We sell floor-care appliances online, straight to households, and want to add a robot vacuum with mopping pads. It ships by courier in its own carton, and buyers may send it back within 30 days.

1. Volume: 50,000 a year.
2. In one pass it sweeps, vacuums and wet-mops hard floors, over a mopped width of at least 200 mm. It must never wet a carpet.
3. It is at most 360 mm long and wide, bristles aside, and 110 mm high, to pass under furniture and turn round between chair legs. Ready to run with an empty tank, it weighs at most 3.6 kg.
4. Suction is 13 kPa. It runs on 14.4 V, is rated at 100 W, and runs for 3.3 hours on a charge at its gentlest setting.
5. It holds at least 0.2 L of dust and 0.25 L of water, which the customer empties and fills away from the robot.
6. It maps the home and finds its dock in the dark, crosses door sills of 18 mm, and stops at stairs.
7. A touch of 6 N on its front must register. It must also notice when it wedges under furniture or is picked up.
8. It charges on our existing dock: 19 V from two sprung contacts 82 mm apart, about 50 mm behind the robot's leading edge. Each needs a flat target of at least 16 × 14 mm, 9 to 11 mm above the floor.
9. Customers clean or change whatever wears with bare hands or a common screwdriver, battery included. Our returns bench must open and close the robot without breaking anything.
10. It survives an 800 mm drop in its carton, and meets IEC 60335-2-2 and, for its battery, UN 38.3.

The maker is an appliance firm with moulding, die casting, presswork, machining, rubber, foam, wire and board-assembly suppliers, and the usual trade sources for motors, cells and sensors.

## Design

**What the floor and the customer ask**

I plan on 3.2 kg dry and about 3.5 kg with water and dust, or 34 N. Three loads set the drives: wet pads dragging, a brush in contact with the floor, and an 18 mm sill. Suction sets the seals. Running time sets the battery: 3.3 hours from 72 Wh allows 22 W on average, so it can only hold at the gentlest setting. At 100 W the same pack lasts 43 minutes.

**A round body with a turret**

A square-fronted body reaches further into corners, but at the 360 mm limit its corners swing on a radius of 255 mm. A round one 320 mm across, with its wheels 10 mm behind the centre, turns within 340 mm.

For mapping, a camera would leave the deck flat at 78 mm, but it fails in the dark. A spinning lidar works there and raises the height to 96 mm. Coils and infrared carry its power and data, so no slip ring wears. A guard round it sinks 3.5 mm on three springs and trips a switch when the robot wedges.

**Spinning pads under a removable container**

A dragged cloth rubs only at driving speed, 0.3 m/s. Two discs at 180 rpm rub at about 1 m/s near their edges. Their flat faces span 2 × (56.5 + 47) = 207 mm.

With the disc drives in the chassis, water would have to cross a coupling each time the tank came out. I put tank, pump, drives and discs together in the container, so no water line parts, and the current crosses on six sprung contacts. The price is a heavier container.

I estimate that the pads carry 4 N dry and 7 N with a full tank. One disc then needs 3.5 N × 0.8 × 36 mm = 0.10 N m, against 0.12 rated and 0.3 peak. The discs don't lift, so an ultrasonic sensor has to keep the robot off carpet while they are on. Carpets need a second run with them pulled off.

**Wheels that stay on the floor**

Each wheel sits on an arm with its pivot 57 mm ahead of the axle, so that driving forward presses the tyre down harder. A long tension spring pulls with 11.7 N at 43.5 mm from the pivot, which gives 11.7 × 43.5 / 57 = 9 N at the tyre. At the end of the 26 mm drop about 4 N is left. Near that end the arm trips a lift switch, which stops both drives.

Even if the pads drag like a still cloth (7 N × 0.8) and the brush adds 1.5 N, each wheel needs 7.1 / 2 × 35 mm = 0.12 N m. It has 0.2 N m rated and 0.5 peak, from a 4 W brushed motor through three spur stages of 56:1. A 688 ball bearing and the arm's lid carry the output. At every mesh unlike materials meet: acetal, nylon or brass.

**A brush that follows the floor**

A fixed roller would skip hollows and jam on rugs. This one floats on a housing hinged 47 mm ahead of it, 2 mm down and 3.7 mm up. The module rests on the bristles with about 3 N, so drag is 3 × 0.5 × 19 mm = 0.03 N m, against 0.06 rated at 1,300 rpm. Two 687 bearings carry the driven end and a 684 the other.

The side brush has 0.04 N m, or 0.5 N at its 78 mm tips. The lidar's turning parts, about 50 g at 20 mm from the axis, need 0.05 × 0.02² × 31 = 0.0006 N m to reach 300 rpm in a second, and the belt drive gives 0.004.

**Keeping 13 kPa**

Air runs through a 52 × 14 mm duct, the dust room, a HEPA filter and a 30 mm port to the fan. The duct has 728 mm² and the port 707 mm², so neither throttles the other. A soft bellows takes up the float. Foam seals the lid, the filter and the fan port, and suction pulls the lid and the filter onto their foam.

**What 50,000 a year makes of the pieces**

That volume pays for moulds, so nearly every plastic piece is injection moulded, with walls of about 2 mm and at least 0.55° of draft on most deep faces. The chassis forms between two halves without slides. The top shell needs two, for the exhaust grille and the speaker holes. The chassis, the battery hatch and the frame over the main board are flame-retardant PC-ABS. The container is smoked polycarbonate, so the water level shows, and its halves are welded by ultrasound.

Other processes suit particular shapes. The roller's core is extruded tube, sawn and drilled for tufts. Pivot pins are cold headed, motor pinions hobbed from brass, dock pads stamped from brass and nickel plated, and flat seals die-cut.

Motors, fan, pump, filter, sensors and battery are bought. The pack has four 21700 cells in a 44 mm square. Eight 18650 cells side by side in two layers would take about 74 mm of width.

**Leads across moving joints**

One board in the front half takes all plugs. Each wheel's lead has a loop that pays out as the arm drops. The battery's lead is long enough to draw the pack out before unplugging it.

**Building it and opening it again**

Arms, roller drive, lidar and container are built on the bench. The chassis takes nearly everything from above, then the upper frame, and eight screws from below close the shell. Six screws hold the bumper's strip, which comes off first on the returns bench.

The customer presses a bar and pulls out the container, lifts its lid and draws out the filter. The discs hold by magnets and the pads peel off. The roller's guard unclips. The side brush has one screw and the battery hatch two, all cross-headed.

**Check against the brief**

- Mopped width: 207 mm over the flat faces. These lie 19 mm apart on the centreline, and only the pads' soft edges, which press 5 mm into each other, wipe there. To be tested. The flat faces alone wipe 207 − 19 = 188 mm, short of 200, so if a streak stays, the pads need a tighter edge radius.
- Sweeping in the same pass: missed on the left. The pad's flat face reaches 103.5 mm from the centre, the roller's mouth only 71 mm, and the one side brush works on the right. About 32 mm is mopped unswept, so the left needs a side brush too.
- Carpet kept dry: missed, because one sensor is too few. It sits 39 mm right of the centre, and the pads reach 56.5 + 59 = 115.5 mm to each side, so they can wet a carpet that it never passes over. More sensors must cover that width, and avoidance is then to be tested.
- Size: 320 × 320 × 96 mm with pads, met.
- Mass: estimated at 3.2 kg, to be weighed.
- Suction: the fan is rated at 13 kPa. What reaches the brush is to be tested.
- Power: the motors' ratings add up to 103 W before electronics, so the controller must hold the fan back when all run hard. To be tested.
- Running time: 3.3 hours if the gentlest setting stays under 22 W, to be tested.
- Capacity: about 0.25 L of dust and 0.29 L of water, met.
- Mapping and docking in the dark: to be tested.
- Sills: the nose clears 18 mm and a ramp lifts the belly. At a square 18 mm edge, though, a 35 mm wheel needs a grip of 30.6 / 17 = 1.8, so the tread must hook the edge. If each wheel carries half the full weight, it needs 17 N × 30.6 mm = 0.52 N m, just over the peak, so on paper a square edge is missed. The side brush's hub also hangs 4.2 mm below the belly and must ride up the edge. So must the caster's 26 mm roller, which stands 7 mm proud of its dome and needs a push of 11.5 / 6 = 1.9 times its load. This is the weakest point; rounded sills are to be tested. The wheels need a peak well above 0.52 N m and deeper grooves straight across the tread, where a middle rib and staggered blocks now keep a straight edge out. The side brush needs a higher hub, with steeper tufts so that they clear its dish, and the caster a lower dome; all these sizes have to be worked out and tried on a square 18 mm sill, and the gears will carry more load.
- Stairs: the front sensor looks 39 mm ahead of the trailing caster's contact, 0.13 s at full speed, but only 22 mm while the caster still leads after reversing. No sensor looks behind, so the robot may reverse only over floor it has just crossed. To be tested.
- Touch: the bumper's springs ask for 3.7 N at full travel. Friction, the switches and knocks near the ends are to be tested.
- Wedging and lifting: switches are provided, to be tested.
- Dock: pads with flat faces of 18 × 16 mm, 82 mm apart, 9.6 mm above the floor and 160 − 110 = 50 mm behind the leading edge, met.
- Customer care: met for brushes, pads, filter and battery, but missed for worn tyres, since changing a wheel means opening the shell. Each wheel module must come out from below, on screws and a plug that the customer can reach. Its new well reaches forward under the motor, where the side cliff sensors and the side brush's dish (one on each side, once the left has its brush) are in the way, so these or the gear train must change, and it may cost room beside the roller.
- Returns bench: met with a cross screwdriver. The welded container can't be opened, so a cracked tank means new halves.
- Carton drop, IEC 60335-2-2 and UN 38.3: to be tested. The safety test may question a plain grade below the board and round the battery, so the chassis and the battery hatch are moulded in the upper frame's flame-retardant PC-ABS. Both cost more for it, and the drop must be tested in that grade.

I have yet to draw the changes for the sill, the wheel modules, the carpet sensors and the left side brush into the model that follows. The sill holds up its release, and so do the other three, because they reshape the chassis mould.

design.py (build123d, millimetres) builds the pieces and their assembly, and ends with product, the parts list, where each made piece names the folder of its shop programs. Its other words: bodies: what moves as one, the first standing still; joins: how the copies of a body hold; joints: a tree, each at 0 in the pose drawn; stops: copies that meet at the end of a range; couples: gears, screws, belts and cables; followers: pushed along until they touch; rolls: how it runs on the floor; springs: their two ends; cables: drawn only; order: each copy with the way it comes from, and how far; show: about six seconds of the product at work; along: threaded on before the wire is fixed; bends: pressed aside as the other moves; limbs: a latch, tab or flap that bends as part of its piece; yearly: how many are made in a year; spec: the ratings, loads, sizes and flows of such a product; drives: what moves each axis. Part 1 of 4:

FILE: design.py
"""Robot vacuum with two spinning mops. The nose points to -y, the robot's left is +x."""
from math import acos, atan2, cos, degrees, hypot, pi, radians, sin, tan

from build123d import *


# ---------------------------------------------------------------- sizes
# Moulding practice
WALL, RIB, DRAFT, LEAST_DRAFT = 2.0, 1.6, 0.6, 0.55
BIG, SMALL = 2.9, 2.2  # thread-forming screws
PILOT = {BIG: 2.3, SMALL: 1.75}
TANK_PILOT = 0.85 * SMALL
CLEAR = {BIG: 3.2, SMALL: 2.5}
BOSS = {BIG: 5.6, SMALL: 4.3}
PIN_HOLE, RUNNING_HOLE, PEG_D = 2.0, 2.15, 1.9  # holes that hold and that turn on a 2 mm pin; a peg for a switch's 2 mm hole

# D2F-L lever switches operate 6.8 +- 1.5 from their mounting holes: each rests beyond that band, and is pressed to its lower end
SWITCH_HOLES_Y, LEVER_FREE, LEVER_PRESSED, TERMINAL_L, TERMINAL_PITCH = 1.7, 8.8, 5.3, 3.5, 5.08
LEVER_HINGE, LEVER_TURN = (-5.5, -3.25), 16.6

# Body
BODY_R, FLANK_R, FRONT_R, PLATE_R = 160, 159.5, 147, 148
BELLY, FLOOR, RIM, LEDGE, LEDGE_TOP, WALL_TOP, CEILING, DECK, HEIGHT = 9, 12, 19, 22, 24, 71.9, 76, 78, 96
LEAN = 2.0  # degrees by which the side wall leans in
FLANK_WALL = 2.2
NOTCH = [(147, 8), (170, 26.2)]  # the flank's end, behind the bumper
SHELL_SCREWS = [(54.6, -128.5), (76.3, -60), (148, 21.7), (124.7, 82)]
TOWER_TOP, FRAME_Z, FRAME_R, BAY_WALL_TOP = 64, 73.8, 145, 52
GRILLE_AT, GRILLE_STEP, GRILLE_Z, GRILLE_PITCH, GRILLE_ROWS = -111.9, 1.117, 29.6, 3.5, 9
GRILLE_HOLES = [2.1, 2.1, 2.1, 2.0, 1.9, 1.8, 1.7, 1.5, 1.4]  # from the middle outward
GRILLE_DIMPLES, DIMPLE_D = 3, 1.1
SPEAKER_AT, SPEAKER_STEP, SPEAKER_Z, SPEAKER_HOLES = 113.9, 1.06, 33.2, [1.4, 1.5, 1.8, 1.8, 1.4]
FLAP_AT, FLAP_W, FLAP_TOP = 104, 25.2, 38.3
KEY_Y, KEY_L, KEY_W, KEY_X = -106.3, 58, 12.4, 14.5
KEY_ROOT, KEY_PEG = KEY_Y + 19, (22, KEY_Y + 22)

# Bumper
BUMPER_WALL, BUMPER_FOOT, BUMPER_TRAVEL, FLANGE_R, FLANGE_Z = 2.6, 21.5, 3.5, 143, 72.2
BUMPER_END = [(140, -6.5), (165, 9.8)]
STRIP_R, STRIP_SCREW_R, STRIP_SCREWS = 141, 154.3, [24.3, 52.6, 86.1]
STRIP_SEAT, STRIP_BOSS = RIM + 1.9, (BUMPER_FOOT + 0.5, BUMPER_FOOT + 7.4)
WINDOW_W, WINDOW_Z0, WINDOW_Z1, WINDOW_CORNER, SCOOP, SCOOP_SHIFT = 78, 32, 69, 4, 1.2, 20
BUMP_SPRING_X, BUMP_SPRING_Z, BUMP_SPRING_Y, BUMP_SPRING_L, BUMP_SPRING_D = 70, 27.1, -137, 16, 6
BUMP_SWITCH_AT, BUMP_SWITCH_R, BUMP_SWITCH_Z = 38, 137.5, 28
GUIDE_Y, GUIDE_D, KEEPER_AT = -140.6, 4, 17.5  # the bumper slides back on a peg, and swings about it by 3.2 at its ends; two keepers centre it again
BUFFERS = [(19, 3.3), (45, 3), (72, 3.35)]  # ribs that land on the front wall: angle and gap
BUMP_FINGER_R = BUMP_SWITCH_R - SWITCH_HOLES_Y + LEVER_PRESSED + BUMPER_TRAVEL * cos(radians(BUMP_SWITCH_AT))
TONGUE_TIP, TONGUE_ROOT, TONGUE_TOP = 4, 8, 56  # each finger hangs free of the wall as a spring tongue, so that the buffers and the strip take a knock, not the switch

# Underside
CLIFF_R, CLIFF_AT, CLIFF_L, CLIFF_W = 140.5, [0, 72.7, -72.7], 21, 6
CARPET, CARPET_D, CARPET_Z = (-39, -131), 15, RIM + 1  # its face and collar lie above the bumper's strip, so that a sill passes under them
CARPET_TOP, COLLAR_Z = CARPET_Z + 11, RIM + 0.6
PAD_X, PAD_Y, PAD_L, PAD_W, PAD_T, PAD_TAB, PAD_Z, TRAY_TOP = 41, -110, 20, 16, 0.4, 5, 10, 18.5
HATCH, HATCH_TOP = (6.4, 70.4, -95.5, -11.3), 10.8
HATCH_SCREWS, HATCH_TABS = [(12, -84.7), (12, -25.7)], [-76, -30]
LABEL = (-56, 3, -83, -13)
BATTERY_BAY, BATTERY_ROOF, BATTERY_PAD = (19, 65.2, -90, -14.3), 55.5, (20, 64, 1)
LEAD_BAY, PLUG_WINDOW = (7.2, 23, -80, -53), (7.9, 19.8, -79.3, -65)  # beside the pack: room for its lead, and in the roof, for its plug on the board
CASTER_Y, CASTER_WELL, CASTER_ROOF, CASTER_TRAIL, CASTER_D, CASTER_W = -110, 48, 33, 8.5, 26, 21

# Drive wheels
TRACK, AXLE_Y, TYRE_D, TYRE_W, TYRE_BORE, TREAD_BLOCKS, TREAD_RIB = 210, 10, 70, 16, 53, 20, 2.4
AXLE_Z = TYRE_D / 2
WHEEL_OPENING = [(95.2, -33.5), (131, -33.5), (131, 35.6), (118, 35.6), (118, 47), (95.2, 47)]
WELL_TOP, COVER_ROOF, COVER_SCREWS = 32, 72.1, [(138, -10), (104, 53.5)]
ARM_X, ARM_RISE, ARM_DEPTH = 114, 14, 11.8  # the arm's inner face; degrees; width
ARM_LIFT, ARM_DROP = 1.5, 26  # degrees from the running height; the springs carry 18 N, and the mops 4 N dry to 7 N with a full tank
PIVOT, FINGER, SPRING_POST = (-47, 24), (-57.5, 67.5), (122, 41)  # (y, z), (y, z), (x, y)
SPRING_PEG_L, NOSE_W, NOSE_REACH, NOSE_T = 11, 2.2, 3.1, 1.6  # a nose on the peg's end keeps the spring's hook on
ENCODER_POLES = 8
HALL_SPREAD = 1.5 * 360 / ENCODER_POLES  # the two Hall sensors lie a pole and a half apart, and so tell the sense of rotation
WHEEL_STAGES = [(0.8, 12, 42), (0.6, 12, 50), (0.5, 12, 46)]  # module, pinion, wheel, from the axle out
WHEEL_SHAFTS = [sum(m * (a + b) / 2 for m, a, b in WHEEL_STAGES[:k]) for k in range(4)]
ARM_HUB_R, ARM_NOSE_R = 20.4, 15
SHIFT, BACKLASH, END_PLAY, THRUST_D = 0.3, 0.06, 0.15, 4.6  # the cluster gears run between thrust bosses
OUTPUT_TEETH, SECOND_TEETH, SECOND_PINION_END, FIRST_TEETH = (2.2, 6.2), (11.2, 7.4), 2.05, (2.4, 6)  # where the teeth lie across the arm
BLOCK_L, BLOCK_D, BLOCK_HOLES, PIN_D, PIN_PLAY, PIN_L = 22, 8.5, [(-6.5, -13), (6.5, -13)], 4, 0.1, 36  # pivot bearings
WHEEL_BLOCK_X = 97

# Roller
ROLLER_Y, ROLLER_R, CORE_D, CORE_X0, CORE_X1, TWIST = 15, 19, 18, -78, 67.5, 0.62
ROLLER_Z, SHAFT_D, SHAFT_L = ROLLER_R, 3.97, 149
BLADES_AT, BLADE_T, ROWS_AT, ROW_TUFTS, ROW_TUFT_D = [0, 180], 1.4, [60, 120, 240, 300], range(-74, 65, 4), 2
CORE_WALL, BLADE_FOOT, BLADE_PEGS, BLADE_PEG_D, BLADE_BARB = 3, (4.4, 1), [-66, -54, -40, -26, -12, 12, 26, 40, 54], 2.5, 0.5
CROSS_D, CROSS_ARM, CROSS_PLAY, CASE_BOSS = 7, 2.4, 0.3, 17.2  # the cross that drives the roller, and the boss round its bearings
GUARD, GUARD_CORNER, GUARD_Z, MOUTH = (-92.8, 80.7, -10, 51.5), 7, 8.5, (-81, 71, -2, 31)
HOUSING_Z, CHAMBER_R, CHAMBER_X0, CASE_X = 10.3, 21, -82, 81
LIP_SCREWS, LIP_Y, LIP_Z, LIP_KNEE, LIP_EDGE, LIP_SPIGOT = [-72.5, -27.5, 17.5, 62.5], 37.6, 6.5, 33.2, (28.2, 0.7), 3.7
FRONT_LATCHES, REAR_LATCHES, BARB_Z = [-60, 48], [-28, 28], 17.6
SKIDS = [(-90, -85.6), (75.6, 79.2)]
ROLLER_STAGES, CASE_RISE = [(0.7, 14, 30), (0.7, 14, 48)], 60
ROLLER_SHAFTS = [sum(m * (a + b) / 2 for m, a, b in ROLLER_STAGES[:k]) for k in range(3)]
CASE_EARS, CASE_TIP, CASE_LUG, END_PLATE = [(15, 23.5), (15, -23.5)], (ROLLER_SHAFTS[2] + 16, 0), 2.4, 4.6
FLOAT_PIVOT, FLOAT_ARMS, FLOAT_ARM_W, FLOAT_ARM_Z = (-32, 24), [-45, -19], 14, 20
FLOAT_DROP, FLOAT_LIFT, BAY_EDGE = 2.5, 4.5, GUARD[2] - 1.2  # degrees from where the brush just touches; the module's weight of 3 N sinks it about 1 mm into the floor, and it can drop 1 mm more
FLOAT_BLOCKS = [FLOAT_ARMS[0] - 18.3, FLOAT_ARMS[1] + 18.3]
DUCT_X, DUCT_Z, DUCT_W, DUCT_H, DUCT_END, INLET_H = 6, 32, 52, 14, 42.5, 17
GROMMET_WALL, GROMMET_NECK, GROMMET_RIM = (52.9, 54.6), 2.2, 3.8  # the chassis and the upper frame hold the bellows' mouth by its neck
MOUTH_HOLD = (DUCT_Z - DUCT_H / 2 - GROMMET_NECK, DUCT_Z - DUCT_H / 2 + INLET_H + GROMMET_NECK)

# Side brush
BRUSH, BRUSH_R, BRUSH_AT, HUB_D, HUB_ARM, DISH_R = (-96, -90), 78, -78.5, 30, 27, 38
BRUSH_DRIVE_AT, BRUSH_EARS, BRUSH_EAR_Z = 21, [(14, 16), (14, -16)], 31

# Lidar
LIDAR_Y, GUARD_D, GUARD_GAP, GUARD_POST, DECK_HOLE, HOOD_D, HOOD_TOP = -24.5, 71, (77.7, 91.8), 5, 77, 58, 90
SHELF = 60.6  # underside of the lidar's base and the main board
LIDAR_SCREWS = [(22.2, -35), (62, 3), (-22.2, -35), (-66, 4.5)]
LIDAR_MOTOR_X, BELT_Z, BELT_D, BIG_PULLEY, SMALL_PULLEY, TABLE_Z = -46, 66.3, 1.6, 54, 9, 70.8
GUARD_POSTS, GUARD_EAR_R, GUARD_FOOT, GUARD_TRAVEL, GUARD_SWITCH_AT = [60, 180, 300], 41, 71.7, LEVER_FREE - LEVER_PRESSED, 125
GUARD_SWITCH_Z = GUARD_FOOT - LEVER_FREE + SWITCH_HOLES_Y  # the middle of its body
HEAD_SCREWS, HOOD_SCREWS, HEAD_LEADS = [(-15, 13), (15, 13)], [(-22.4, 0), (22.4, 0), (0, 22.4)], [(0, 10.5), (0, -17.2)]
COIL_DRIVER, COIL_DRIVER_SCREWS, COIL_DRIVER_Z, RECTIFIER = (-24, 5, -29, -9), [(-21, -20), (2, -26)], SHELF - 4, (-10.5, 10.5, 10, 19)  # the inductive link's two boards

# Fan
FAN_X, FAN_Y, FAN_Z, FAN_D, FAN_L = -68, 75, 42, 58, 19
FAN_SCREWS, FAN_OUTLET = [(-33.5, 66), (-102.5, 73)], (56, 67.5, 39, 60)

# Container
BIN_R, BIN_FRONT, BIN_SHOULDER, BIN_TRAVEL = 158.3, 56, 80, 160
BIN_PLAN = [(-140.2, 114), (-112, BIN_SHOULDER), (-26, BIN_SHOULDER), (-26, BIN_FRONT), (58, BIN_FRONT), (58, BIN_SHOULDER), (112, BIN_SHOULDER), (140.2, 114), (140.2, 170), (-140.2, 170)]
BIN_WALL, BASE_Z, BIN_Z, SEAM, BIN_ROOF, BIN_TOP, BIN_STEP, BIN_STEP_Y = 2.0, 11.3, 20, 42, 68, 72, 62.3, 126
DUST_ROOM = [(-111, 0), (56.2, 0), (56.2, 108), (-36, 108), (-48, 117.5), (-88, 117.5), (-111, 100)]
DUST_DOOR = [(-108.4, 84.6), (-20, 84.6), (-20, 66), (50, 66), (50, 105), (-99, 105), (-108.4, 98)]
SEAM_FLANGE = (1.2, 1.5)  # width and height, on each half
TONGUE, DIRECTOR, GROOVE_W = (0.8, 1), (0.6, 0.4), 1  # the weld's tongue and its energy director (width and height), and their groove
CATCH_ROOT, CATCH_X, CATCH_Y, CATCH_Z, CATCH_TURN = -20, (-9, -3), (111.5, 113.1), (68.3, 73), 7.5  # the dust lid's spring catch
LID_HINGE, LID_LUGS = (60, 70.7), [-16, 48]
HINGE_PIN_D, HINGE_PIN_L, HINGE_PIN_HEAD = 2, 12, (3.4, 0.8)
LUG_HOLE = HINGE_PIN_D - 0.012
FILTER_X, FILTER_Y, FILTER_W, FILTER_H, FILTER_T, FILTER_RIM = -71.5, 90.9, 70, 43.8, 12, 3.5
FILLER, BASE_SCREWS, BIN_OUTLET = (88, 104), [(16, 70), (-88, 102), (98, 92), (-62, 124), (62, 124)], (-3, 113)
TANK_TICKS, TICK_AT = [28.5, 36, 45.5, 53.5, 60], 140.5
BAR_X, BAR_Z0, BAR_Z1 = 70, 65, 75.2
BAR_HINGE, BAR_LUG_X, BAR_TILT, BARB_X, BARB_Y, BAR_SPRING_Y, BAR_SPRING_TOP = (151.5, 67.4), 10, 5.5, 42, 129, 137, 70.6
BAR_PIN_L, CRADLE_X, BARB_W, BARB_TOP, BARB_HOOK = 38, (12.2, 18.2), 6, 75.3, 20  # the barbs' faces lean so that their load passes through the pin
CONTACT_X, CONTACT_Z = 82, 16.6

# Mops
MOP_X, MOP_Y, MOP_D, MOP_HOLE, MOP_T, MOP_EDGE, PLATE_D, PLATE_T, STEM_AF = 56.5, 101, 118, 20, 5, 6, 108, 2, 6
PLATE_HUB_R, PLATE_RIM_R, PLATE_RIB, PLATE_PITCH = 27, 35, 1.2, 40
MOP_MOTOR, PUMP, DRIPS = (29, 128), (0, 133.5), [(27, 93), (-27, 93)]
HOSE_BARB, PUMP_BARB, VALVE_BARB, FITTING_BARB = 2.6, 12, 7, 8  # its diameter, and how far each reaches from the middle of its part

# Main board
BOARD, BOARD_T, BOARD_HOLE = (-90, 90, -121, -66), 1.6, 2.7
PLUGS = {"side brush": (-62, -71), "fan": (-34, -73.6), "lidar": (-17, -71), "speaker": (-5.5, -72), "battery": (13.4, -72.3), "container": (28, -71), "service": (43, -71),
         "roller": (59, -73.6), "guard switch": (80, -72), "left wheel": (85, -87), "right wheel": (-85, -87), "right cliff": (-54, -116.5), "right bumper": (-44, -116.5), "carpet": (-34, -116.5),
         "front cliff": (-23, -116.5), "front sensor": (20, -116.5), "dock": (33, -115.5), "left bumper": (44, -116.5), "left cliff": (54, -116.5)}
PH_PLUGS, MATED = ["side brush", "lidar", "container", "service", "left wheel", "right wheel", "front sensor", "dock"], {"PH": 8, "GH": 7.3, "VH": 16.5}  # heights of the upright JST plugs
BOARD_SCREWS, SENSOR_SCREWS = [(-62, -108), (62, -108), (-48, -72), (71, -72)], [(-14, -126), (14, -126)]


# ---------------------------------------------------------------- sketches and features
def polar(r, angle):
    """The point at radius r, so many degrees from the nose toward the left."""
    return r * sin(radians(angle)), -r * cos(radians(angle))


def both(points):
    return [(s * x, y) for x, y in points for s in (1, -1)]


def moved(points, x=0, y=0, angle=0):
    c, s = cos(radians(angle)), sin(radians(angle))
    return [(x + u * c - v * s, y + u * s + v * c) for u, v in points]


def side_r(r, z):
    """The radius at height z of a side wall that has radius r at its lower edge."""
    return r - (z - RIM) * tan(radians(LEAN))


def rect(x0, x1, y0, y1, corner=0):
    with BuildSketch() as sketch:
        with Locations(((x0 + x1) / 2, (y0 + y1) / 2)):
            Rectangle(abs(x1 - x0), abs(y1 - y0))
        if corner:
            fillet(sketch.vertices(), corner)
    return sketch.sketch


def discs(d, *points):
    with BuildSketch() as sketch:
        with Locations(*(points or [(0, 0)])):
            Circle(d / 2)
    return sketch.sketch


def ring(outer, inner, *points):
    return discs(outer, *points) - discs(inner, *points)


def poly(points, corner=0):
    area = sum(a[0] * b[1] - b[0] * a[1] for a, b in zip(points, [*points[1:], points[0]]))
    with BuildSketch() as sketch:
        Polygon(*(points if area > 0 else points[::-1]), align=None)
        if corner:
            fillet(sketch.vertices(), corner)
    return sketch.sketch


def slot(length, width, x=0, y=0):
    with BuildSketch() as sketch:
        with Locations((x, y)):
            SlotOverall(length, width)
    return sketch.sketch


def hexagon(across_flats):
    with BuildSketch() as sketch:
        RegularPolygon(across_flats / 2, 6, major_radius=False)
    return sketch.sketch


def curve(*points):
    """A closed outline; a point with a third entry, "arc", lies in the middle of an arc between its neighbours."""
    edges = []
    for before, point, after in zip([points[-1], *points], points, [*points[1:], points[0]]):
        if len(point) == 3:
            edges.append(Edge.make_three_point_arc(before, point[:2], after))
        elif len(after) == 2:
            edges.append(Edge.make_line(point, after))
    with BuildSketch() as sketch:
        make_face(edges)
    return sketch.sketch


def belt_line(*circles):
    """The outline that a belt takes round circles (x, r) that lie in a row along x."""
    lean = [acos((a[1] - b[1]) / (b[0] - a[0])) for a, b in zip(circles, circles[1:])]
    at = lambda circle, angle, side: (circle[0] + circle[1] * cos(angle), side * circle[1] * sin(angle))
    upper = [at(circles[0], lean[0], 1)]
    for circle, a, b in zip(circles[1:], lean, lean[1:]):
        upper += [at(circle, a, 1), (*at(circle, (a + b) / 2, 1), "arc"), at(circle, b, 1)]
    upper.append(at(circles[-1], lean[-1], 1))
    lower = [(p[0], -p[1], *p[2:]) for p in upper[::-1]]
    return curve(*upper, (circles[-1][0] + circles[-1][1], 0, "arc"), *lower, (circles[0][0] - circles[0][1], 0, "arc"))


def sector(r0, r1, a0, a1):
    mid = (a0 + a1) / 2
    return curve(polar(r0, a0), polar(r1, a0), (*polar(r1, mid), "arc"), polar(r1, a1), polar(r0, a1), (*polar(r0, mid), "arc"))


def turned(sketch, *angles):
    return Sketch() + [Rot(0, 0, a) * sketch for a in angles]


def flipped(sketch):
    """The sketch on the other side of the robot."""
    return Sketch([-face for face in sketch.mirror(Plane.YZ).faces()])


def paired(sketch):
    return sketch + flipped(sketch)


def grown(points, by):
    """A counter-clockwise polygon, moved outward all round."""
    out = []
    for a, b, c in zip([points[-1], *points], points, [*points[1:], points[0]]):
        n, m = (Vector(q[1] - p[1], p[0] - q[0]).normalized() for p, q in ((a, b), (b, c)))
        out.append(tuple(Vector(b) + (n + m) * (by / (1 + n.dot(m))))[:2])
    return out


def toothed(module, teeth, shift, phase=0):
    """An involute spur gear of 20 degrees, with a tooth on +x, or a gap if phase is 0.5."""
    pitch, alpha = module * teeth / 2, radians(20)
    base, tip, root = pitch * cos(alpha), pitch + module * (1 + shift), pitch - module * (1.25 - shift)
    involute = lambda a: tan(a) - a
    half = lambda r: (module * (pi / 2 + 2 * shift * tan(alpha)) - BACKLASH) / (2 * pitch) + involute(alpha) - involute(acos(min(base / r, 1)))
    start = max(base, root)
    flank = [(root, False)] * (root < base) + [(start, False), (start + 0.45 * (tip - start), True), (tip, False)]
    points = []
    for k in range(teeth):
        middle = 2 * pi * (k + phase) / teeth
        for side, run in ((-1, flank), (1, flank[::-1])):
            points += [(r * cos(middle + side * half(r)), r * sin(middle + side * half(r)), *["arc"] * on_arc) for r, on_arc in run]
    return curve(*points)


def prisms(sketch, z0, z1, draft=DRAFT, on=Plane.XY):
    """Solids from the sketch at z0 to z1, narrowing toward z1 by the draft."""
    solids, way = [], Vector(0, 0, z1 - z0)
    for face in sketch.faces():
        solid = Solid.extrude(Pos(0, 0, z0) * face, way)
        if draft:
            solid = solid.draft([f for f in solid.faces() if abs(f.normal_at().Z) < 0.5], Plane((0, 0, z0), z_dir=way), draft)
        solids.append(on.location * solid)
    return solids


def prism(*sizes, **words):
    return prisms(*sizes, **words)[0]


def pad(sketch, z0, z1, draft=DRAFT, on=Plane.XY):
    add(prisms(sketch, z0, z1, draft, on))


def pocket(sketch, z0, z1, draft=DRAFT, on=Plane.XY):
    add(prisms(sketch, z0, z1, draft, on), mode=Mode.SUBTRACT)


def bore(d, z0, z1, *points, on=Plane.XY):
    pocket(discs(d, *points), z0, z1, 0, on)


def seat(d, mouth, floor, *points, on=Plane.XY):
    """A moulded hole that has the diameter d at its mouth and the least draft."""
    pocket(discs(d, *points), mouth, floor, LEAST_DRAFT, on)


def lead_in(d, mouth, way, *points, size=0.4, on=Plane.XY):
    """A chamfer at the mouth of a hole that runs up (way 1) or down (way -1) from there."""
    pocket(discs(d + 2 * size, *points), mouth, mouth + way * (size + 0.1), 45, on)


def bosses(screw, points, foot, top, depth):
    """Screw bosses from foot to top, with a pilot hole that deep."""
    pad(discs(BOSS[screw], *points), top, foot, -DRAFT)
    seat(PILOT[screw] + 0.05, top, top + (depth if foot > top else -depth), *points)


def spun(*profile, x=0, y=0):
    """A solid of revolution about an upright axis, from a profile of (r, z)."""
    return Pos(x, y) * Solid.revolve((Plane.XZ * curve(*profile)).face(), 360, Axis.Z)


def spin(*profile, x=0, y=0, mode=Mode.ADD):
    revolve(Pos(x, y) * (Plane.XZ * curve(*profile)), Axis((x, y, 0), (0, 0, 1)), mode=mode)


def side_cone(r, z0=RIM - 5, z1=DECK + 5, y=0):
    return spun((0, z0), (side_r(r, z0), z0), (side_r(r, z1), z1), (0, z1), y=y)


def facing(angle):
    """An upright plane through the robot's axis that looks outward at that angle; its second axis is z."""
    return Plane((0, 0, 0), x_dir=(cos(radians(angle)), sin(radians(angle)), 0), z_dir=(*polar(1, angle), 0))


ACROSS, ALONG = Plane.YZ, Plane.XZ  # sketches in (y, z) padded along x; sketches in (x, z) padded along -y


# ---------------------------------------------------------------- top shell
def flank_plan(inset=0):
    (x0, y0), (x1, y1) = NOTCH
    slope = (y1 - y0) / (x1 - x0)
    y0 += inset * hypot(1, slope)
    plan = discs(2 * (FLANK_R - inset)) & poly([(-170, 170), *[(s * x, y0 + (x - x0) * slope) for s, x in ((-1, 170), (-1, 135), (1, 135), (1, 170))], (170, 170)])
    face = plan.face()
    return face.fillet_2d(5.5 - inset, [v for v in face.vertices() if abs(v.X) > 150])


def shell_openings():
    """Where the flank is open: toward the bumper, for the container and its release bar, and for the flap."""
    corner = poly([(-145, 118.2), (-112.4, 79), (112.4, 79), (145, 118.2), (145, 175), (-145, 175)])
    return [prism(rect(-149, 149, -190, 30), RIM - 1, CEILING), prism(corner, RIM - 1, BIN_TOP + 0.3, 1),
            prism(rect(-BAR_X - 0.6, BAR_X + 0.6, 136, 175), BIN_TOP - 1, CEILING, 1), prism(flap_outline(0.2), 150, 165, 0, facing(FLAP_AT))]


def flap_outline(gap=0):
    half, top = FLAP_W / 2 + gap, FLAP_TOP + gap
    face = poly([(-half - 0.25, RIM - 1), (half + 0.25, RIM - 1), (half, top), (-half, top)]).face()
    return face.fillet_2d(2 + gap, face.vertices().group_by(Axis.Y)[-1])


def flank_pin(d, angle, z, depth):
    """A core pin that reaches so far into the flank, across the robot."""
    x, y = polar(side_r(FLANK_R, z), angle)
    return prism(discs(d, (y, z)), x - depth * x / abs(x), 163 * x / abs(x), 0, ACROSS)


def grille_pins():
    columns = [(d, 3.6) for d in GRILLE_HOLES] + [(DIMPLE_D, 0.8)] * GRILLE_DIMPLES
    return [flank_pin(d, GRILLE_AT + s * (k + 0.5) * GRILLE_STEP, GRILLE_Z + row * GRILLE_PITCH, depth) for k, (d, depth) in enumerate(columns) for s in (1, -1) for row in range(GRILLE_ROWS)]


def speaker_pins():
    return [flank_pin(d, SPEAKER_AT + k * SPEAKER_STEP, SPEAKER_Z + row * GRILLE_PITCH, 3.6) for k, d in enumerate(SPEAKER_HOLES, -2) for row in (-1, 0, 1)]


def make_top_shell():
    with BuildPart() as part:
        pad(flank_plan(), RIM, DECK, LEAN)
        pad(discs(2 * PLATE_R), CEILING, DECK, 0)
        fillet([e for e in part.faces().sort_by(Axis.Z)[-1].outer_wire().edges()], 0.6)
        pocket(flank_plan(FLANK_WALL), RIM, CEILING, LEAN)
        add(shell_openings(), mode=Mode.SUBTRACT)
        # pegs for the keys and screw bosses
        pad(discs(2, *both([KEY_PEG])), CEILING, CEILING - 1.6, 0)
        bosses(BIG, both(SHELL_SCREWS), CEILING, TOWER_TOP, CEILING - TOWER_TOP)
        pocket(discs(DECK_HOLE, (0, LIDAR_Y)) + slot(KEY_L + 0.5, KEY_W + 0.5, 0, KEY_Y), DECK, CEILING, 0)
        add(grille_pins() + speaker_pins(), mode=Mode.SUBTRACT)
    return part.part


def barb_face(z):
    """The y of a barb's hook at that height."""
    return BARB_Y + 2.5 - (BARB_TOP - z) * tan(radians(BARB_HOOK))


def make_upper_frame():
    """It lies under the top shell, stands on six of the towers and roofs the container's bay."""
    windows = discs(2 * GUARD_EAR_R + 10, (0, LIDAR_Y)) + rect(-31, 31, KEY_Y - 8.2, KEY_ROOT + 7, 5) + rect(CASE_X - 2, CASE_X + 13, 29, 45, 2)
    windows += rect(-67, -57, -76, -57, 2) + rect(-25, 51, -76, -57, 2) + rect(13, 39, -129, -111, 2) + paired(rect(80, 92, -94, -68, 2))  # the leads of the tall plugs bend over in these
    windows += rect(-82, 82, BIN_STEP_Y - 2, 170) - rect(-BARB_X - 14, BARB_X + 14, 0, BARB_Y + 10, 4)
    bay = (poly(grown(BIN_PLAN, 3.2)) - poly(grown(BIN_PLAN, 0.9))) & rect(-109.8, 109.8, 0, 100)
    with BuildPart() as part:
        pad(discs(2 * FRAME_R) + flank_plan(FLANK_WALL + 2.4) - windows, FRAME_Z, CEILING, 0)
        pocket(sector(FLANGE_R - BUMPER_TRAVEL - 0.5, 150, -95, 95) + rect(-7, 7, -145, GUIDE_Y + 7), FRAME_Z, FRAME_Z + 0.4, 0)  # room for the bumper's flange
        pad(discs(GUIDE_D, (0, GUIDE_Y)), FRAME_Z + 0.4, FLANGE_Z - 0.6, 0)
        chamfer(part.edges().sort_by(Axis.Z)[0], 0.5)
        pad(bay, FRAME_Z, BAY_WALL_TOP + 0.2)
        pad(rect(-91, 8, 26, 27.8) + rect(-46, -44.2, 26, 52) + rect(-21, -19.2, 26, 54) + rect(6.2, 8, 26, 54), FRAME_Z, BAY_WALL_TOP + 4)
        pocket(rect(-78.5, -72, 24, 30), BAY_WALL_TOP, 65)  # it guides the fan's cable
        pocket(rect(FAN_X - 23.5, FAN_X + 23.5, 74, 84), BAY_WALL_TOP, FAN_Z + 23.5)
        pad(rect(*grommet_span(GROMMET_RIM - 0.2), GROMMET_WALL[0] - 0.2, GROMMET_WALL[1] + 0.2), FRAME_Z, MOUTH_HOLD[1])
        pad(paired(rect(114, 115.6, BIN_SHOULDER + 6, 102)) + rect(62, 63.6, BIN_SHOULDER - 2, 122), FRAME_Z, BIN_ROOF + 0.3)  # guides over the container
        pad(Sketch() + [rect(x - 0.8, x + 0.8, y - 2, 122) for x, y in ((-85, BIN_SHOULDER), (-45, BIN_SHOULDER), (15, BIN_FRONT))], FRAME_Z, LID_HINGE[1] + 0.05)  # these keep the dust lid shut
        pocket(poly([(112, LID_HINGE[1]), (123, LID_HINGE[1]), (123, LID_HINGE[1] + 2.2)]), -90, 20, 0, ACROSS)  # and lead it in
        pocket(paired(rect(BARB_X - BARB_W / 2 - 1.8, BARB_X + BARB_W / 2 + 1.8, BARB_Y - 2.5, barb_face(CEILING) + 0.15)), CEILING, FRAME_Z, BARB_HOOK)  # the container's barbs hook in here
        pad(discs(10.2, *both(SHELL_SCREWS[1:])), FRAME_Z, TOWER_TOP)
        pocket(discs(BOSS[BIG] + 1.6, *both(SHELL_SCREWS)), CEILING, TOWER_TOP)
    return part.part


def make_key_strip():
    """Two keys in one strip, which hangs from a spine by two spring arms."""
    under = CEILING - 1.2
    with BuildPart() as part:
        pad(slot(KEY_L, KEY_W, 0, KEY_Y), CEILING, DECK, 0)
        chamfer(part.edges().group_by(Axis.Z)[-1], 0.3)
        arms = paired(rect(KEY_PEG[0] - 1, KEY_PEG[0] + 1, KEY_Y, KEY_PEG[1]))
        pad(slot(KEY_L + 2, KEY_W + 2, 0, KEY_Y) + arms + rect(-26, 26, KEY_ROOT, KEY_ROOT + 6, 2), CEILING, under, 0)
        pocket(slot(KEY_L - 3, KEY_W - 3, 0, KEY_Y), under, CEILING + 0.4, 0)
        pad(discs(3, *both([(KEY_X, KEY_Y)])), CEILING + 0.4, SHELF + BOARD_T + 5.3)  # plungers on the board's switches
        bore(2.1, CEILING, under, *both([KEY_PEG]))
    return part.part


def make_side_flap():
    """Drawn at the nose; it covers the service port on the left flank."""
    with BuildPart() as part:
        pad(flap_outline() & rect(-20, 20, RIM, 60), 150, 165, 0, ALONG)
        add(side_cone(FLANK_R), mode=Mode.INTERSECT)
        add(side_cone(FLANK_R - FLANK_WALL), mode=Mode.SUBTRACT)
        pad(slot(8.7, 2.9, -1.5, 29), 157.5, 150.6, 0, ALONG)  # plug for the USB-C socket
        pad(discs(2.4, (5, 26)), 157.5, 147.5, 0, ALONG)  # tether
    return part.part


# ---------------------------------------------------------------- bumper
def bumper_plan():
    return poly([(-165, -170), (165, -170), *BUMPER_END[::-1], *[(-x, y) for x, y in BUMPER_END]])


def window_outline(more=0):
    return rect(-WINDOW_W / 2 - more, WINDOW_W / 2 + more, WINDOW_Z0 - more, WINDOW_Z1 + more, WINDOW_CORNER + more)


def bumper_pegs():
    return [(s * BUMP_SPRING_X, BUMP_SPRING_Z) for s in (1, -1)]


def bumper_finger():
    """The rib that works a bump switch, as it would stand at the nose."""
    foot, wall = BUMP_SWITCH_Z + 1, lambda z: side_r(BODY_R - BUMPER_WALL + 0.1, z)
    tip, root = BUMP_FINGER_R + TONGUE_TIP, BUMP_FINGER_R + TONGUE_ROOT
    gap = wall(TONGUE_TOP) - root
    relief = curve((-tip, foot), (-root, TONGUE_TOP), (-root - gap / 2, TONGUE_TOP + 0.4 * gap, "arc"), (-wall(TONGUE_TOP), TONGUE_TOP), (-wall(foot) - 1, foot))
    return prism(rect(-1.1, 1.1, -157.6, 0.45 - BUMP_FINGER_R), FLANGE_Z, foot) - prism(relief, -2, 2, 0, ACROSS)


def make_bumper():
    inner = BODY_R - BUMPER_WALL
    scoop = lambda z: side_r(BODY_R, z) - SCOOP + SCOOP_SHIFT
    with BuildPart() as part:
        spin((side_r(inner, BUMPER_FOOT), BUMPER_FOOT), (side_r(BODY_R, BUMPER_FOOT), BUMPER_FOOT), (side_r(BODY_R, DECK - 1), DECK - 1), (157.7, DECK - 0.3, "arc"), (157, DECK), (155, DECK),
             (153.3, 75.2, "arc"), (150, 74), (FLANGE_R, 74), (FLANGE_R, FLANGE_Z), (side_r(inner, FLANGE_Z), FLANGE_Z))
        add(prism(bumper_plan(), RIM, DECK + 1, 1.2), mode=Mode.INTERSECT)
        spin((scoop(24) + 1.5, 24), (scoop(30), 30), (scoop(70), 70), (scoop(74.5) + 1.5, 74.5), (200, 74.5), (200, 24), y=SCOOP_SHIFT, mode=Mode.SUBTRACT)
        pocket(window_outline(), 145, 165, 0, ALONG)
        pocket(poly([(s * side_r(inner + 0.06, z), z) for s, z in ((1, RIM), (1, FLANGE_Z), (-1, FLANGE_Z), (-1, RIM))]), 6, -12, 0, ALONG)  # the tips run straight inside
        # behind the wall: reliefs for two posts, the fork for the peg, keepers, buffers, switch fingers, spring seats and screw bosses
        pocket(Sketch() + [rect(x - 4.4, x + 4.4, y - 3.9 - BUMPER_TRAVEL, y + 6, 3) for x, y in both(SHELL_SCREWS[:1])], 75, FLANGE_Z, 0)
        pad(rect(-6, 6, -FLANGE_R - 2, GUIDE_Y + GUIDE_D / 2, 1), FLANGE_Z, 74, 0)
        pocket(rect(-GUIDE_D / 2 - 0.15, GUIDE_D / 2 + 0.15, GUIDE_Y - GUIDE_D / 2 - BUMPER_TRAVEL - 0.4, GUIDE_Y + 5, 1.5), FLANGE_Z, 74, 0)
        pad(paired(turned(sector(142.7, 145.05, -2, 2), KEEPER_AT)), FLANGE_Z + 1, FLANGE_Z - 6)
        pad(paired(Sketch() + [turned(rect(-0.8, 0.8, -156.5, 0.45 - FRONT_R - gap), angle) for angle, gap in BUFFERS]), FLANGE_Z, FLANGE_Z - 8)
        add([Rot(0, 0, angle) * bumper_finger() for angle in (BUMP_SWITCH_AT, -BUMP_SWITCH_AT)])
        pad(paired(rect(BUMP_SPRING_X - 3.4, BUMP_SPRING_X + 3.4, BUMP_SPRING_Z - 2.7, BUMP_SPRING_Z + 3.4)), -BUMP_SPRING_Y + 2.4, -BUMP_SPRING_Y, 0, ALONG)
        pad(paired(rect(BUMP_SPRING_X - 3.4, BUMP_SPRING_X - 1.6, BUMP_SPRING_Z - 2.7, BUMP_SPRING_Z + 3.4)), 143.4, -BUMP_SPRING_Y + 2.4, 0, ALONG)
        pad(discs(4, *bumper_pegs()), -BUMP_SPRING_Y, -BUMP_SPRING_Y - 4.5, 1, ALONG)
        boss = discs(BOSS[SMALL], (0, -STRIP_SCREW_R)) + rect(-BOSS[SMALL] / 2, BOSS[SMALL] / 2, -157.8, -STRIP_SCREW_R)
        pad(paired(turned(boss, *STRIP_SCREWS)), *STRIP_BOSS)
        bore(PILOT[SMALL], BUMPER_FOOT, STRIP_BOSS[1] - 0.9, *both([polar(STRIP_SCREW_R, a) for a in STRIP_SCREWS]))
    return part.part


def make_window():
    with BuildPart() as part:
        pad(window_outline(-0.1), 145, 165, 0, ALONG)
        add(side_cone(BODY_R - SCOOP + SCOOP_SHIFT, y=SCOOP_SHIFT), mode=Mode.INTERSECT)
        add(prism(window_outline(2), 145, 165, 0, ALONG) & side_cone(BODY_R - BUMPER_WALL))  # flange
        add(side_cone(BODY_R - BUMPER_WALL - 1.1), mode=Mode.SUBTRACT)
    return part.part


def make_bumper_strip():
    screws = both([polar(STRIP_SCREW_R, a) for a in STRIP_SCREWS])
    scallops = rect(-17.5, 17.5, -150, -130, 8) + paired(discs(25, (-CARPET[0], CARPET[1] - 1.5)))
    scallops += discs(42, BRUSH) + paired(turned(rect(-18, 16, -151, -130, 7), CLIFF_AT[1]))
    with BuildPart() as part:
        pad(ring(2 * BODY_R - 2, 2 * STRIP_R) & bumper_plan() - scallops, RIM, BUMPER_FOOT, 0)
        chamfer(part.faces().sort_by(Axis.Z)[0].edges().filter_by(GeomType.CIRCLE).group_by(SortBy.RADIUS)[-1], 1.2)  # it rides onto a 20 mm sill
        pad(discs(5.8, *screws), BUMPER_FOOT, STRIP_BOSS[0], 0)
        bore(5, RIM, STRIP_SEAT, *screws)
        bore(CLEAR[SMALL] + 0.4, RIM, STRIP_BOSS[0], *screws)
    return part.part


# ---------------------------------------------------------------- chassis
def rear_zone(inset=False):
    edge = [(135, 3), (144, 9.5), (144, 13), (147, 14), (152.5, 18.4), (158.5, 29.6), (170, 32.2)] if inset else [(136, 1), (148, 9.3), (148, 12), (154, 16.8), (160, 28), (170, 29.4)]
    return poly([*edge, (170, 170), (-170, 170), *[(-x, y) for x, y in edge[::-1]]])


def floated(point, angle):
    """Where a point (y, z) of the roller's module lies when that has risen by the angle."""
    return moved([(point[0] - FLOAT_PIVOT[0], point[1] - FLOAT_PIVOT[1])], *FLOAT_PIVOT, angle)[0]


def grommet_span(more):
    return DUCT_X - DUCT_W / 2 - more, DUCT_X + DUCT_W / 2 + more


def chassis_openings():
    """The wheel wells, the roller's bay and the container's bay."""
    wheels = prisms(paired(poly(WHEEL_OPENING, 1.5)), BELLY - 1, WELL_TOP)
    roller = prisms(rect(GUARD[0] - 0.4, GUARD[1] + 0.4, BAY_EDGE + 0.1, GUARD[3] + 1.7, GUARD_CORNER) + rect(70, 93.2, 0, 35), BELLY - 1, FLOOR, 0)
    roller += prisms(rect(73, CASE_X + 0.6, -6.5, 0), BELLY + 0.1, FLOOR, 0)
    shelves = rect(-100, -26, 70, 87) + rect(-30, -21, 50, 87) + rect(53, 62, 50, 87) + rect(58, 100, 70, 87)
    return [*wheels, *roller, prism(poly(grown(BIN_PLAN, 0.5)), BASE_Z - 0.1, 60, -DRAFT), prism(poly(grown(BIN_PLAN, 0.5)) - shelves, BELLY - 1, BASE_Z - 0.1, 0)]


def rim_recesses():
    return prisms(paired(sector(137.5, FRONT_R + 1, 32, 38)), LEDGE, LEDGE + 0.3, 0)

def make_chassis():
    low, towers = BELLY - 1, both(SHELL_SCREWS)
    caster, (post_x, post_y) = (0, CASTER_Y), SPRING_POST
    pads, shelf = [(s * PAD_X, PAD_Y) for s in (1, -1)], BOARD_SCREWS + moved(LIDAR_SCREWS, 0, LIDAR_Y)
    blocks = [(s * WHEEL_BLOCK_X, PIVOT[0]) for s in (1, -1)] + [(x, FLOAT_PIVOT[0]) for x in FLOAT_BLOCKS]
    seats = [  # screw, places, height, depth of the pilot hole
        (BIG, [p for x, y in blocks for p in moved(BLOCK_HOLES, x, y)], PIVOT[1], 7.6), (BIG, both(COVER_SCREWS), WELL_TOP, 10), (BIG, FAN_SCREWS, FAN_Z, 16),
        (SMALL, shelf, SHELF, 5.6), (SMALL, SENSOR_SCREWS, 42, 6),
        (SMALL, moved(BRUSH_EARS, *BRUSH, BRUSH_DRIVE_AT), BRUSH_EAR_Z, 6), (SMALL, [(CONTACT_X + s * 9, 71) for s in (1, -1)], 18, 6)]
    cliffs = lambda more: turned(slot(CLIFF_L + more, CLIFF_W + more, 0, -CLIFF_R), *CLIFF_AT)
    with BuildPart() as part:
        # the pan, hollowed from above
        pad(discs(2 * 157) & rear_zone(), LEDGE, low - 1)
        pad(discs(2 * FRONT_R) & rect(-150, 150, -150, 13), low - 1, LEDGE_TOP, 0)
        spin((0, FLOOR), (117.6, FLOOR), (127.6, 15, "arc"), (134.5, 20.7), (134.9, LEDGE_TOP + 1), (0, LEDGE_TOP + 1), mode=Mode.SUBTRACT)
        add(spun((110, FLOOR), (123.7, FLOOR), (155, 21.3), (155.1, LEDGE_TOP + 1), (110, LEDGE_TOP + 1)) & prism(rear_zone(True), FLOOR - 1, LEDGE_TOP + 1, -DRAFT), mode=Mode.SUBTRACT)
        add(spun((0, low), (DISH_R + 4.5, low), (21, LEDGE_TOP), (0, LEDGE_TOP), x=BRUSH[0], y=BRUSH[1]) & prism(discs(2 * 140), low, LEDGE_TOP, 0))
        pad(sector(144.6, FRONT_R, -15, 15), LEDGE_TOP, 36)
        pad(paired(sector(144.6, FRONT_R, 14, 26.5) + sector(144.6, FRONT_R, 42.5, 94.5)), LEDGE_TOP, WALL_TOP)
        # bays and wells
        pad(discs(CASTER_WELL + 4, caster), low, CASTER_ROOF + WALL)
        pad(rect(BATTERY_BAY[0] - WALL, BATTERY_BAY[1] + WALL, BATTERY_BAY[2] - WALL, BATTERY_BAY[3] + WALL, 5), low, BATTERY_ROOF + 1.8)
        pad(rect(LEAD_BAY[0] - WALL, LEAD_BAY[1], LEAD_BAY[2] - WALL, LEAD_BAY[3] + WALL, 3), low, BATTERY_ROOF + 1.8)
        pad(rect(HATCH[0] - WALL, HATCH[1] + WALL, HATCH[2] - WALL, HATCH[3] - 1, 4), low, HATCH_TOP + WALL, 0)
        pad(paired(poly([(93.2, -17), (100, -17), (100, -28), (133.2, -28), (133.2, 49.3), (93.2, 49.3)]) - rect(120.1, 131.1, 37.7, 47.2)), low, WELL_TOP)
        pad(paired(rect(post_x - 1.1, post_x + 1.1, 44, 48)), low, WELL_TOP, 0.55)
        pad(paired(rect(post_x - 1.1, post_x + 1.1, 37, 46.8) + rect(119, 126.5, post_y - 1.1, post_y + 1.1)), low, FINGER[1] - 3.5, 0.55)
        pad(discs(4.1, *both([SPRING_POST])), low, COVER_ROOF - 0.3, 0.55)
        pad(rect(-94, 94, 53.3, 55.3) - rect(-26, 58, 50, 60), low, 20)
        pad(rect(-94, 72, BAY_EDGE - 2, BAY_EDGE), low, floated((BAY_EDGE, FLOAT_ARM_Z), -FLOAT_DROP)[1])  # the roller's module hangs on this when the robot is lifted
        pad(rect(*grommet_span(GROMMET_RIM + 2.5), GROMMET_WALL[0] - 0.25, GROMMET_WALL[1]), low, MOUTH_HOLD[1])
        pad(poly(grown(BIN_PLAN, 2.8)) & discs(2 * 155.8) & rect(-160, 160, 0, 100), low, BAY_WALL_TOP)
        # bulkheads that tie the tall bosses to the bays
        pad(rect(-72, 18, -60.4, -57.6) + rect(-17.4, -14.6, -90, -58), low, 46)
        pad(rect(-49.4, -46.6, -99, -58) + rect(-48, 18, -73.4, -70.6) + paired(rect(60.6, 63.4, -108, -96)) + rect(60.6, 63.4, -97, -91), low, SHELF - 3)
        pad(rect(-91, FLOAT_ARMS[0] - 9, BAY_EDGE - 2.8, BAY_EDGE) + rect(FLOAT_ARMS[1] + 9, 18, BAY_EDGE - 2.8, BAY_EDGE) + rect(-67.4, -64.6, -20, BAY_EDGE - 0.5), low, 46)
        pad(rect(FLOAT_ARMS[1] + 9, 3, BAY_EDGE - 2.8, BAY_EDGE), low, SHELF)  # this and the next carry the lidar when a hand leans on it
        pad(discs(3.6, (24, -18)), BATTERY_ROOF + 1, SHELF)
        # towers for the shell's screws, tied to the walls beside them
        pad(discs(12.4, *towers), low, TOWER_TOP, 1)
        pad(paired(turned(rect(-5, 5, -146.4, -140), degrees(atan2(SHELL_SCREWS[0][0], -SHELL_SCREWS[0][1])))), low, TOWER_TOP)
        pad(discs(8, *both([(121.6, 84.6)])), low, BAY_WALL_TOP)
        # bosses, seats and cradles
        add([prism(discs(BOSS[screw] - 0.4 * (top > 40), p), top, low, -0.55) for screw, points, top, _ in seats for p in points])
        web = lambda at, to: link(at, (at[0] + to[0], at[1] + to[1]), 1.9, 1.8)  # from a boss to the wall beside it
        pad(paired(web(COVER_SCREWS[0], (-4, 0)) + web(COVER_SCREWS[1], (0, -3.6))), low, WELL_TOP - 1)
        pad(web(FAN_SCREWS[0], (4.2, 0)) + web(FAN_SCREWS[1], (0, 3.8)), low, FAN_Z - 1)
        pad(web(BOARD_SCREWS[3], (-4.5, 0)), low, BATTERY_ROOF)
        pad(discs(7, (BATTERY_BAY[0] - 1.2, BATTERY_BAY[2] - 0.8)), low, CASTER_ROOF + 1)
        pad(discs(CARPET_D + 3.4, CARPET), low, CARPET_TOP)
        pad(discs(8.4, *HATCH_SCREWS), low, HATCH_TOP + 3.6)
        pad(discs(BOSS[SMALL], *HATCH_SCREWS), HATCH_TOP + 3.6, 19.5)
        pad(discs(8.6, caster), CASTER_ROOF, CASTER_ROOF + 9)
        pad(rect(-8, 8, -101, -99), CASTER_ROOF, SHELF)
        pad(Sketch() + [rect(x + s * 9.6 - 0.8, x + s * 9.6 + 0.8, y - 6.3, y + 6.3) for x, y in blocks for s in (1, -1)], low, PIVOT[1])
        for x, y in blocks:
            pocket(discs(BLOCK_D + 0.04, (y, PIVOT[1] + 0.02)), x - BLOCK_L / 2, x + BLOCK_L / 2, 0, ACROSS)
        pad(Sketch() + [rect(x - 5, x + 5, FLOAT_PIVOT[0] - 9.2, FLOAT_PIVOT[0] - 7.6) for x in FLOAT_ARMS], low, floated((FLOAT_PIVOT[0] - 9, FLOAT_ARM_Z), FLOAT_LIFT)[1])
        pad(paired(rect(BUMP_SPRING_X - 4.8, BUMP_SPRING_X + 4.8, -125, -119.4) - rect(BUMP_SPRING_X - 3.2, BUMP_SPRING_X + 3.2, -130, BUMP_SPRING_Y + BUMP_SPRING_L)), low, BUMP_SPRING_Z + 4)
        pad(paired(turned(rect(-6, 6, -BUMP_SWITCH_R + 0.2, -BUMP_SWITCH_R + 3.2), BUMP_SWITCH_AT)), low, BUMP_SWITCH_Z)
        pad(paired(turned(discs(PEG_D, *both([(3.25, SWITCH_HOLES_Y - BUMP_SWITCH_R)])), BUMP_SWITCH_AT)), BUMP_SWITCH_Z, BUMP_SWITCH_Z + 5, 0)
        cradle = lambda half: Sketch() + [rect(s * (half - 1.6), s * (half + 1.9), -155.3, -147.2) - rect(-half, half, -153.6, -149) for s in (1, -1)]
        pad(turned(cradle(10), SPEAKER_AT) + turned(cradle(8.5), FLAP_AT), low, 38)
        pad(turned(rect(-4, 4, -153.5, -149), SPEAKER_AT, FLAP_AT), low, 23.2)
        # the outer skin
        spin((0, low - 2), (170, low - 2), (170, RIM + 3.9), (124, BELLY), (0, BELLY), mode=Mode.SUBTRACT)
        add(spun((118, low), (170, low), (170, LEDGE), (137.3, LEDGE), (137, RIM), (129, 12.3, "arc"), (118, BELLY)) - prism(rear_zone(), LEDGE, low - 1), mode=Mode.SUBTRACT)
        spin((0, low), (DISH_R + 1.4, low), (20, LEDGE), (0, LEDGE), x=BRUSH[0], y=BRUSH[1], mode=Mode.SUBTRACT)
        pad(cliffs(3.6), LEDGE + 1, COLLAR_Z)
        pad(discs(CARPET_D + 3, CARPET), 25, COLLAR_Z, 0.55)
        pad(Sketch() + [rect(x - 14.6, x + 14.6, y - 11.7, y + 11.7, 3) for x, y in pads], TRAY_TOP, BELLY)
        add(chassis_openings(), mode=Mode.SUBTRACT)
        # from below: pockets, counterbores and recesses
        pocket(discs(CASTER_WELL, caster), low, CASTER_ROOF)
        pocket(rect(*BATTERY_BAY, 3) + rect(*LEAD_BAY, 1.2), low, BATTERY_ROOF)
        blind = [rect(x - way * 2.1, x + way * 4, y - 2.1, y + 2.1, 1) for x, y in shelf if BATTERY_BAY[0] < x < BATTERY_BAY[1] and y > BATTERY_BAY[2] for way in [1 if x > 40 else -1]]
        pad(Sketch() + blind, BATTERY_ROOF, BATTERY_ROOF - 1.7, 0)  # these close the screw holes over the battery
        pocket(hatch_outline(0.25) + rect(HATCH[0] - 0.25, HATCH[1] + 0.25, -20, -9), low, HATCH_TOP, 0)
        pocket(discs(9, *towers), low, TOWER_TOP - WALL, 1)
        pocket(discs(7, *HATCH_SCREWS), low, HATCH_TOP + 1.6, 0)
        pocket(rect(*LABEL, 2), low, BELLY + 0.25, 0)
        add(rim_recesses(), mode=Mode.SUBTRACT)
        pocket(turned(rect(-2, 2, -CLIFF_R, CLIFF_W / 2 + 1.9 - CLIFF_R), *CLIFF_AT), low, RIM + 2, 0)
        pocket(Sketch() + [rect(x - 13.2, x + 13.2, y - 10.3, y + 10.3, 2) for x, y in pads], low, PAD_Z, 0)
        # from above: trays, notches and holes
        pocket(Sketch() + [rect(x - 13, x + 13, y - 10.1, y + 10.1, 1.6) for x, y in pads], TRAY_TOP, PAD_Z + WALL)
        pocket(rect(*grommet_span(GROMMET_NECK + 0.3), 50, 60), 53, MOUTH_HOLD[0])
        pocket(rect(*grommet_span(GROMMET_RIM + 0.5), GROMMET_WALL[1] - 0.3, 60), 53, MOUTH_HOLD[0] - 2)
        pocket(rect(*grommet_span(GROMMET_RIM + 0.5), 50, 60), 53, MOUTH_HOLD[1])
        pocket(rect(FAN_X - 23.5, FAN_X + 23.5, 74, 84), 53, 19.5)
        pocket(rect(CONTACT_X - 11, CONTACT_X + 11, 74, 84), 53, 13)
        through = cliffs(0.2) + discs(12.4, BRUSH)
        through += [rect(x + s * PAD_L / 2 - 0.6, x + s * PAD_L / 2 + 0.6, y - 2.8, y + 2.8) for x, y in pads for s in (1, -1)]
        holes = prisms(through, low, 26, 0) + prisms(discs(CARPET_D + 0.2, CARPET), low, CARPET_TOP, 0) + prisms(discs(PIN_D + 0.2, caster), low, 50, 0)
        holes += prisms(Sketch() + [rect(HATCH[1] - 3.1, HATCH[1] + 2.6, y - 4.4, y + 4.4) for y in HATCH_TABS], HATCH_TOP + WALL, HATCH_TOP, 0)
        holes += prisms(rect(*PLUG_WINDOW, 0.7), BATTERY_ROOF, BATTERY_ROOF + 2.5, 0) + prisms(discs(CLEAR[BIG], *towers), low, TOWER_TOP, 0) + prisms(discs(PILOT[SMALL], *HATCH_SCREWS), low, 19.5, 0)
        holes += [prism(discs(PILOT[screw], p), top, top - depth, 0) for screw, points, top, depth in seats for p in points]
        add(holes, mode=Mode.SUBTRACT)
    return part.part


def hatch_outline(more=0):
    x0, x1, y0, y1 = HATCH
    face = rect(x0 - more, x1 + more, y0 - more, y1).face()
    return Sketch([face.fillet_2d(4 + more, face.vertices().sort_by_distance((x1, y0))[:1])]) - discs(CASTER_WELL + 3.5 - 2 * more, (0, CASTER_Y))


def make_battery_hatch():
    with BuildPart() as part:
        pad(hatch_outline(), BELLY, HATCH_TOP, 0)
        pad(discs(6.7, *HATCH_SCREWS), HATCH_TOP, HATCH_TOP + 1.6, 0)
        pad(Sketch() + [rect(HATCH[1] - 1.2, HATCH[1], y - 4, y + 4) for y in HATCH_TABS], HATCH_TOP, HATCH_TOP + 1.4, 0)
        pad(Sketch() + [rect(HATCH[1], HATCH[1] + 1.4, y - 4, y + 4) for y in HATCH_TABS], HATCH_TOP + 0.15, HATCH_TOP + 1.4, 0)
        bore(4.7, BELLY, HATCH_TOP + 0.3, *HATCH_SCREWS)
        bore(CLEAR[SMALL], BELLY, HATCH_TOP + 1.6, *HATCH_SCREWS)
    return part.part


def make_charging_pad(folded=True):
    """Its two tabs pass through the floor and are folded over inside."""
    half, bend = PAD_L / 2 + PAD_T / 2, 2 * PAD_T
    top = WALL + PAD_T if folded else WALL + PAD_T + 2.5 - 2 * (1 - pi / 4) * 1.5 * PAD_T
    path = [(half + 2.5, top - PAD_T / 2), (half, top - PAD_T / 2)] if folded else [(half, top - PAD_T / 2)]
    path = [(x - PAD_T / 2, z) for x, z in [*path, (half, -PAD_T / 2)]]
    with BuildPart() as part:
        with BuildSketch(Plane.XZ):
            with BuildLine():
                FilletPolyline(*path, *[(-x, z) for x, z in path[::-1]], radius=bend - PAD_T / 2)
            trace(line_width=PAD_T)
        extrude(amount=PAD_TAB / 2, both=True)
        pad(rect(-PAD_L / 2 + 0.9, PAD_L / 2 - 0.9, -PAD_W / 2, PAD_W / 2, 0.8), -PAD_T, 0, 0)
    return part.part


# ---------------------------------------------------------------- caster
def make_caster_fork():
    """Its origin is on the swivel axis, at the floor."""
    top, axle, y = CASTER_ROOF - 4, CASTER_D / 2, -CASTER_TRAIL
    dome = lambda wall: Solid.make_loft([Pos(0, shift, z) * Wire.make_circle(r - wall) for shift, z, r in ((-6.3, 7 + wall, 16), (-2.6, 13 + wall / 2, 19.9), (0, 21, 22.3))])
    core = Pos(0, 0, 0.6) * dome(0)
    with BuildPart() as part:
        add(dome(0))
        pad(discs(44.6), 21, top, -1)
        add([dome(1.8), prism(discs(41), 21, top, -1)], mode=Mode.SUBTRACT)
        inside = prism(rect(-CASTER_W / 2 - 2.3, CASTER_W / 2 + 2.3, -24, y + 15.6), top, 7, -DRAFT) + prism(rect(-17, 17, y - 3.3, y + 3.3), axle + 3.3, 7, -DRAFT)
        add(inside & (dome(0.9) + prism(discs(42.8), 21, top, -1)))
        pad(discs(8.4), top, CASTER_ROOF)
        pocket(rect(-CASTER_W / 2 - 0.6, CASTER_W / 2 + 0.6, -26, y + 13.9), 6, top - 1.8)
        add([prism(rect(x - 0.5, x + 0.5, y + 16.5, 24), 6, 20, 2) - core for x in (-8, 0, 8)], mode=Mode.SUBTRACT)  # three grooves
        pocket(discs(3, (y, axle)) + poly([(y - 1.25, axle), (y - 1.25, axle - 2), (y - 1.7, 6), (y + 1.7, 6), (y + 1.25, axle - 2), (y + 1.25, axle)]), -15.1, 15.1, 0, ACROSS)
        bore(PIN_D - 0.06, top - 2, CASTER_ROOF)
    return part.part


def make_caster_roller():
    r, half = CASTER_D / 2, CASTER_W / 2
    with BuildPart() as part:
        spin((1.6, 0), (1.71, -half), (r - 2.3, -half), (r, 0, "arc"), (r - 2.3, half), (1.71, half))
        for side in (1, -1):  # cored from both ends
            pocket(ring(CASTER_D - 6.6, 6.8), side * half, side * 0.9)
    return part.part


STEM_HEAD, STEM_GROOVE, PIN_HEAD = (6.5, 1.2), 15, (7, 1.5)  # heads: diameter and height


def headed_pin(length, head_d, head_h, d=PIN_D):
    spin((0, -head_h), (head_d / 2, -head_h), (head_d / 2, 0), (d / 2, 0), (d / 2, length - 0.45), (d / 2 - 0.4, length), (0, length))


def make_caster_stem():
    with BuildPart() as part:
        headed_pin(STEM_GROOVE + 2.6, *STEM_HEAD)
        pocket(ring(PIN_D + 1, 3.2), STEM_GROOVE, STEM_GROOVE + 0.65, 0)  # for a DIN 6799 clip
    return part.part


# ---------------------------------------------------------------- wheel modules but for tyre and arm
def arm_frame(side):
    """At the axle, on the arm's inner face: x toward the motor, z outward."""
    return Plane((side * ARM_X, AXLE_Y, AXLE_Z), x_dir=(0, -cos(radians(ARM_RISE)), sin(radians(ARM_RISE))), z_dir=(side, 0, 0)).location


def on_arm(point):
    return tuple((arm_frame(1).inverse() * Pos(ARM_X, *point)).position)[:2]


def dropped(point):
    """Where a point (y, z) of the arm lies with the wheel right down."""
    return moved([(point[0] - PIVOT[0], point[1] - PIVOT[1])], *PIVOT, -ARM_DROP)[0]


def link(a, b, ra, rb):
    return Pos(*a) * Rot(0, 0, degrees(atan2(b[1] - a[1], b[0] - a[0]))) * belt_line((0, ra), (hypot(b[0] - a[0], b[1] - a[1]), rb))


ARM_SCREWS = [(WHEEL_SHAFTS[3] + ARM_NOSE_R + 1.5, 0), *[moved([(ARM_HUB_R + 1.5, 0)], angle=a)[0] for a in (130, -130)]]
IDLER_PINS = [(x, 0) for x in WHEEL_SHAFTS[1:3]]


def arm_outline(inset=0):
    return belt_line((0, ARM_HUB_R - inset), (WHEEL_SHAFTS[3], ARM_NOSE_R - inset))


def on_peg(sketch):
    """At the spring's peg, with x toward the side that the hook bears on halfway through the drop."""
    return Pos(*on_arm(FINGER)) * Rot(0, 0, ARM_RISE + ARM_DROP / 2) * sketch


def nose_window():
    """The room under the peg's nose, which is open through the arm's edge."""
    under = SPRING_PEG_L - NOSE_T
    return prism(on_peg(rect(0, 5, -1.9, 1.9)), 0, under, 3) & prism(on_peg(rect(2.15, 6, -3, 3)), 0, under, LEAST_DRAFT)
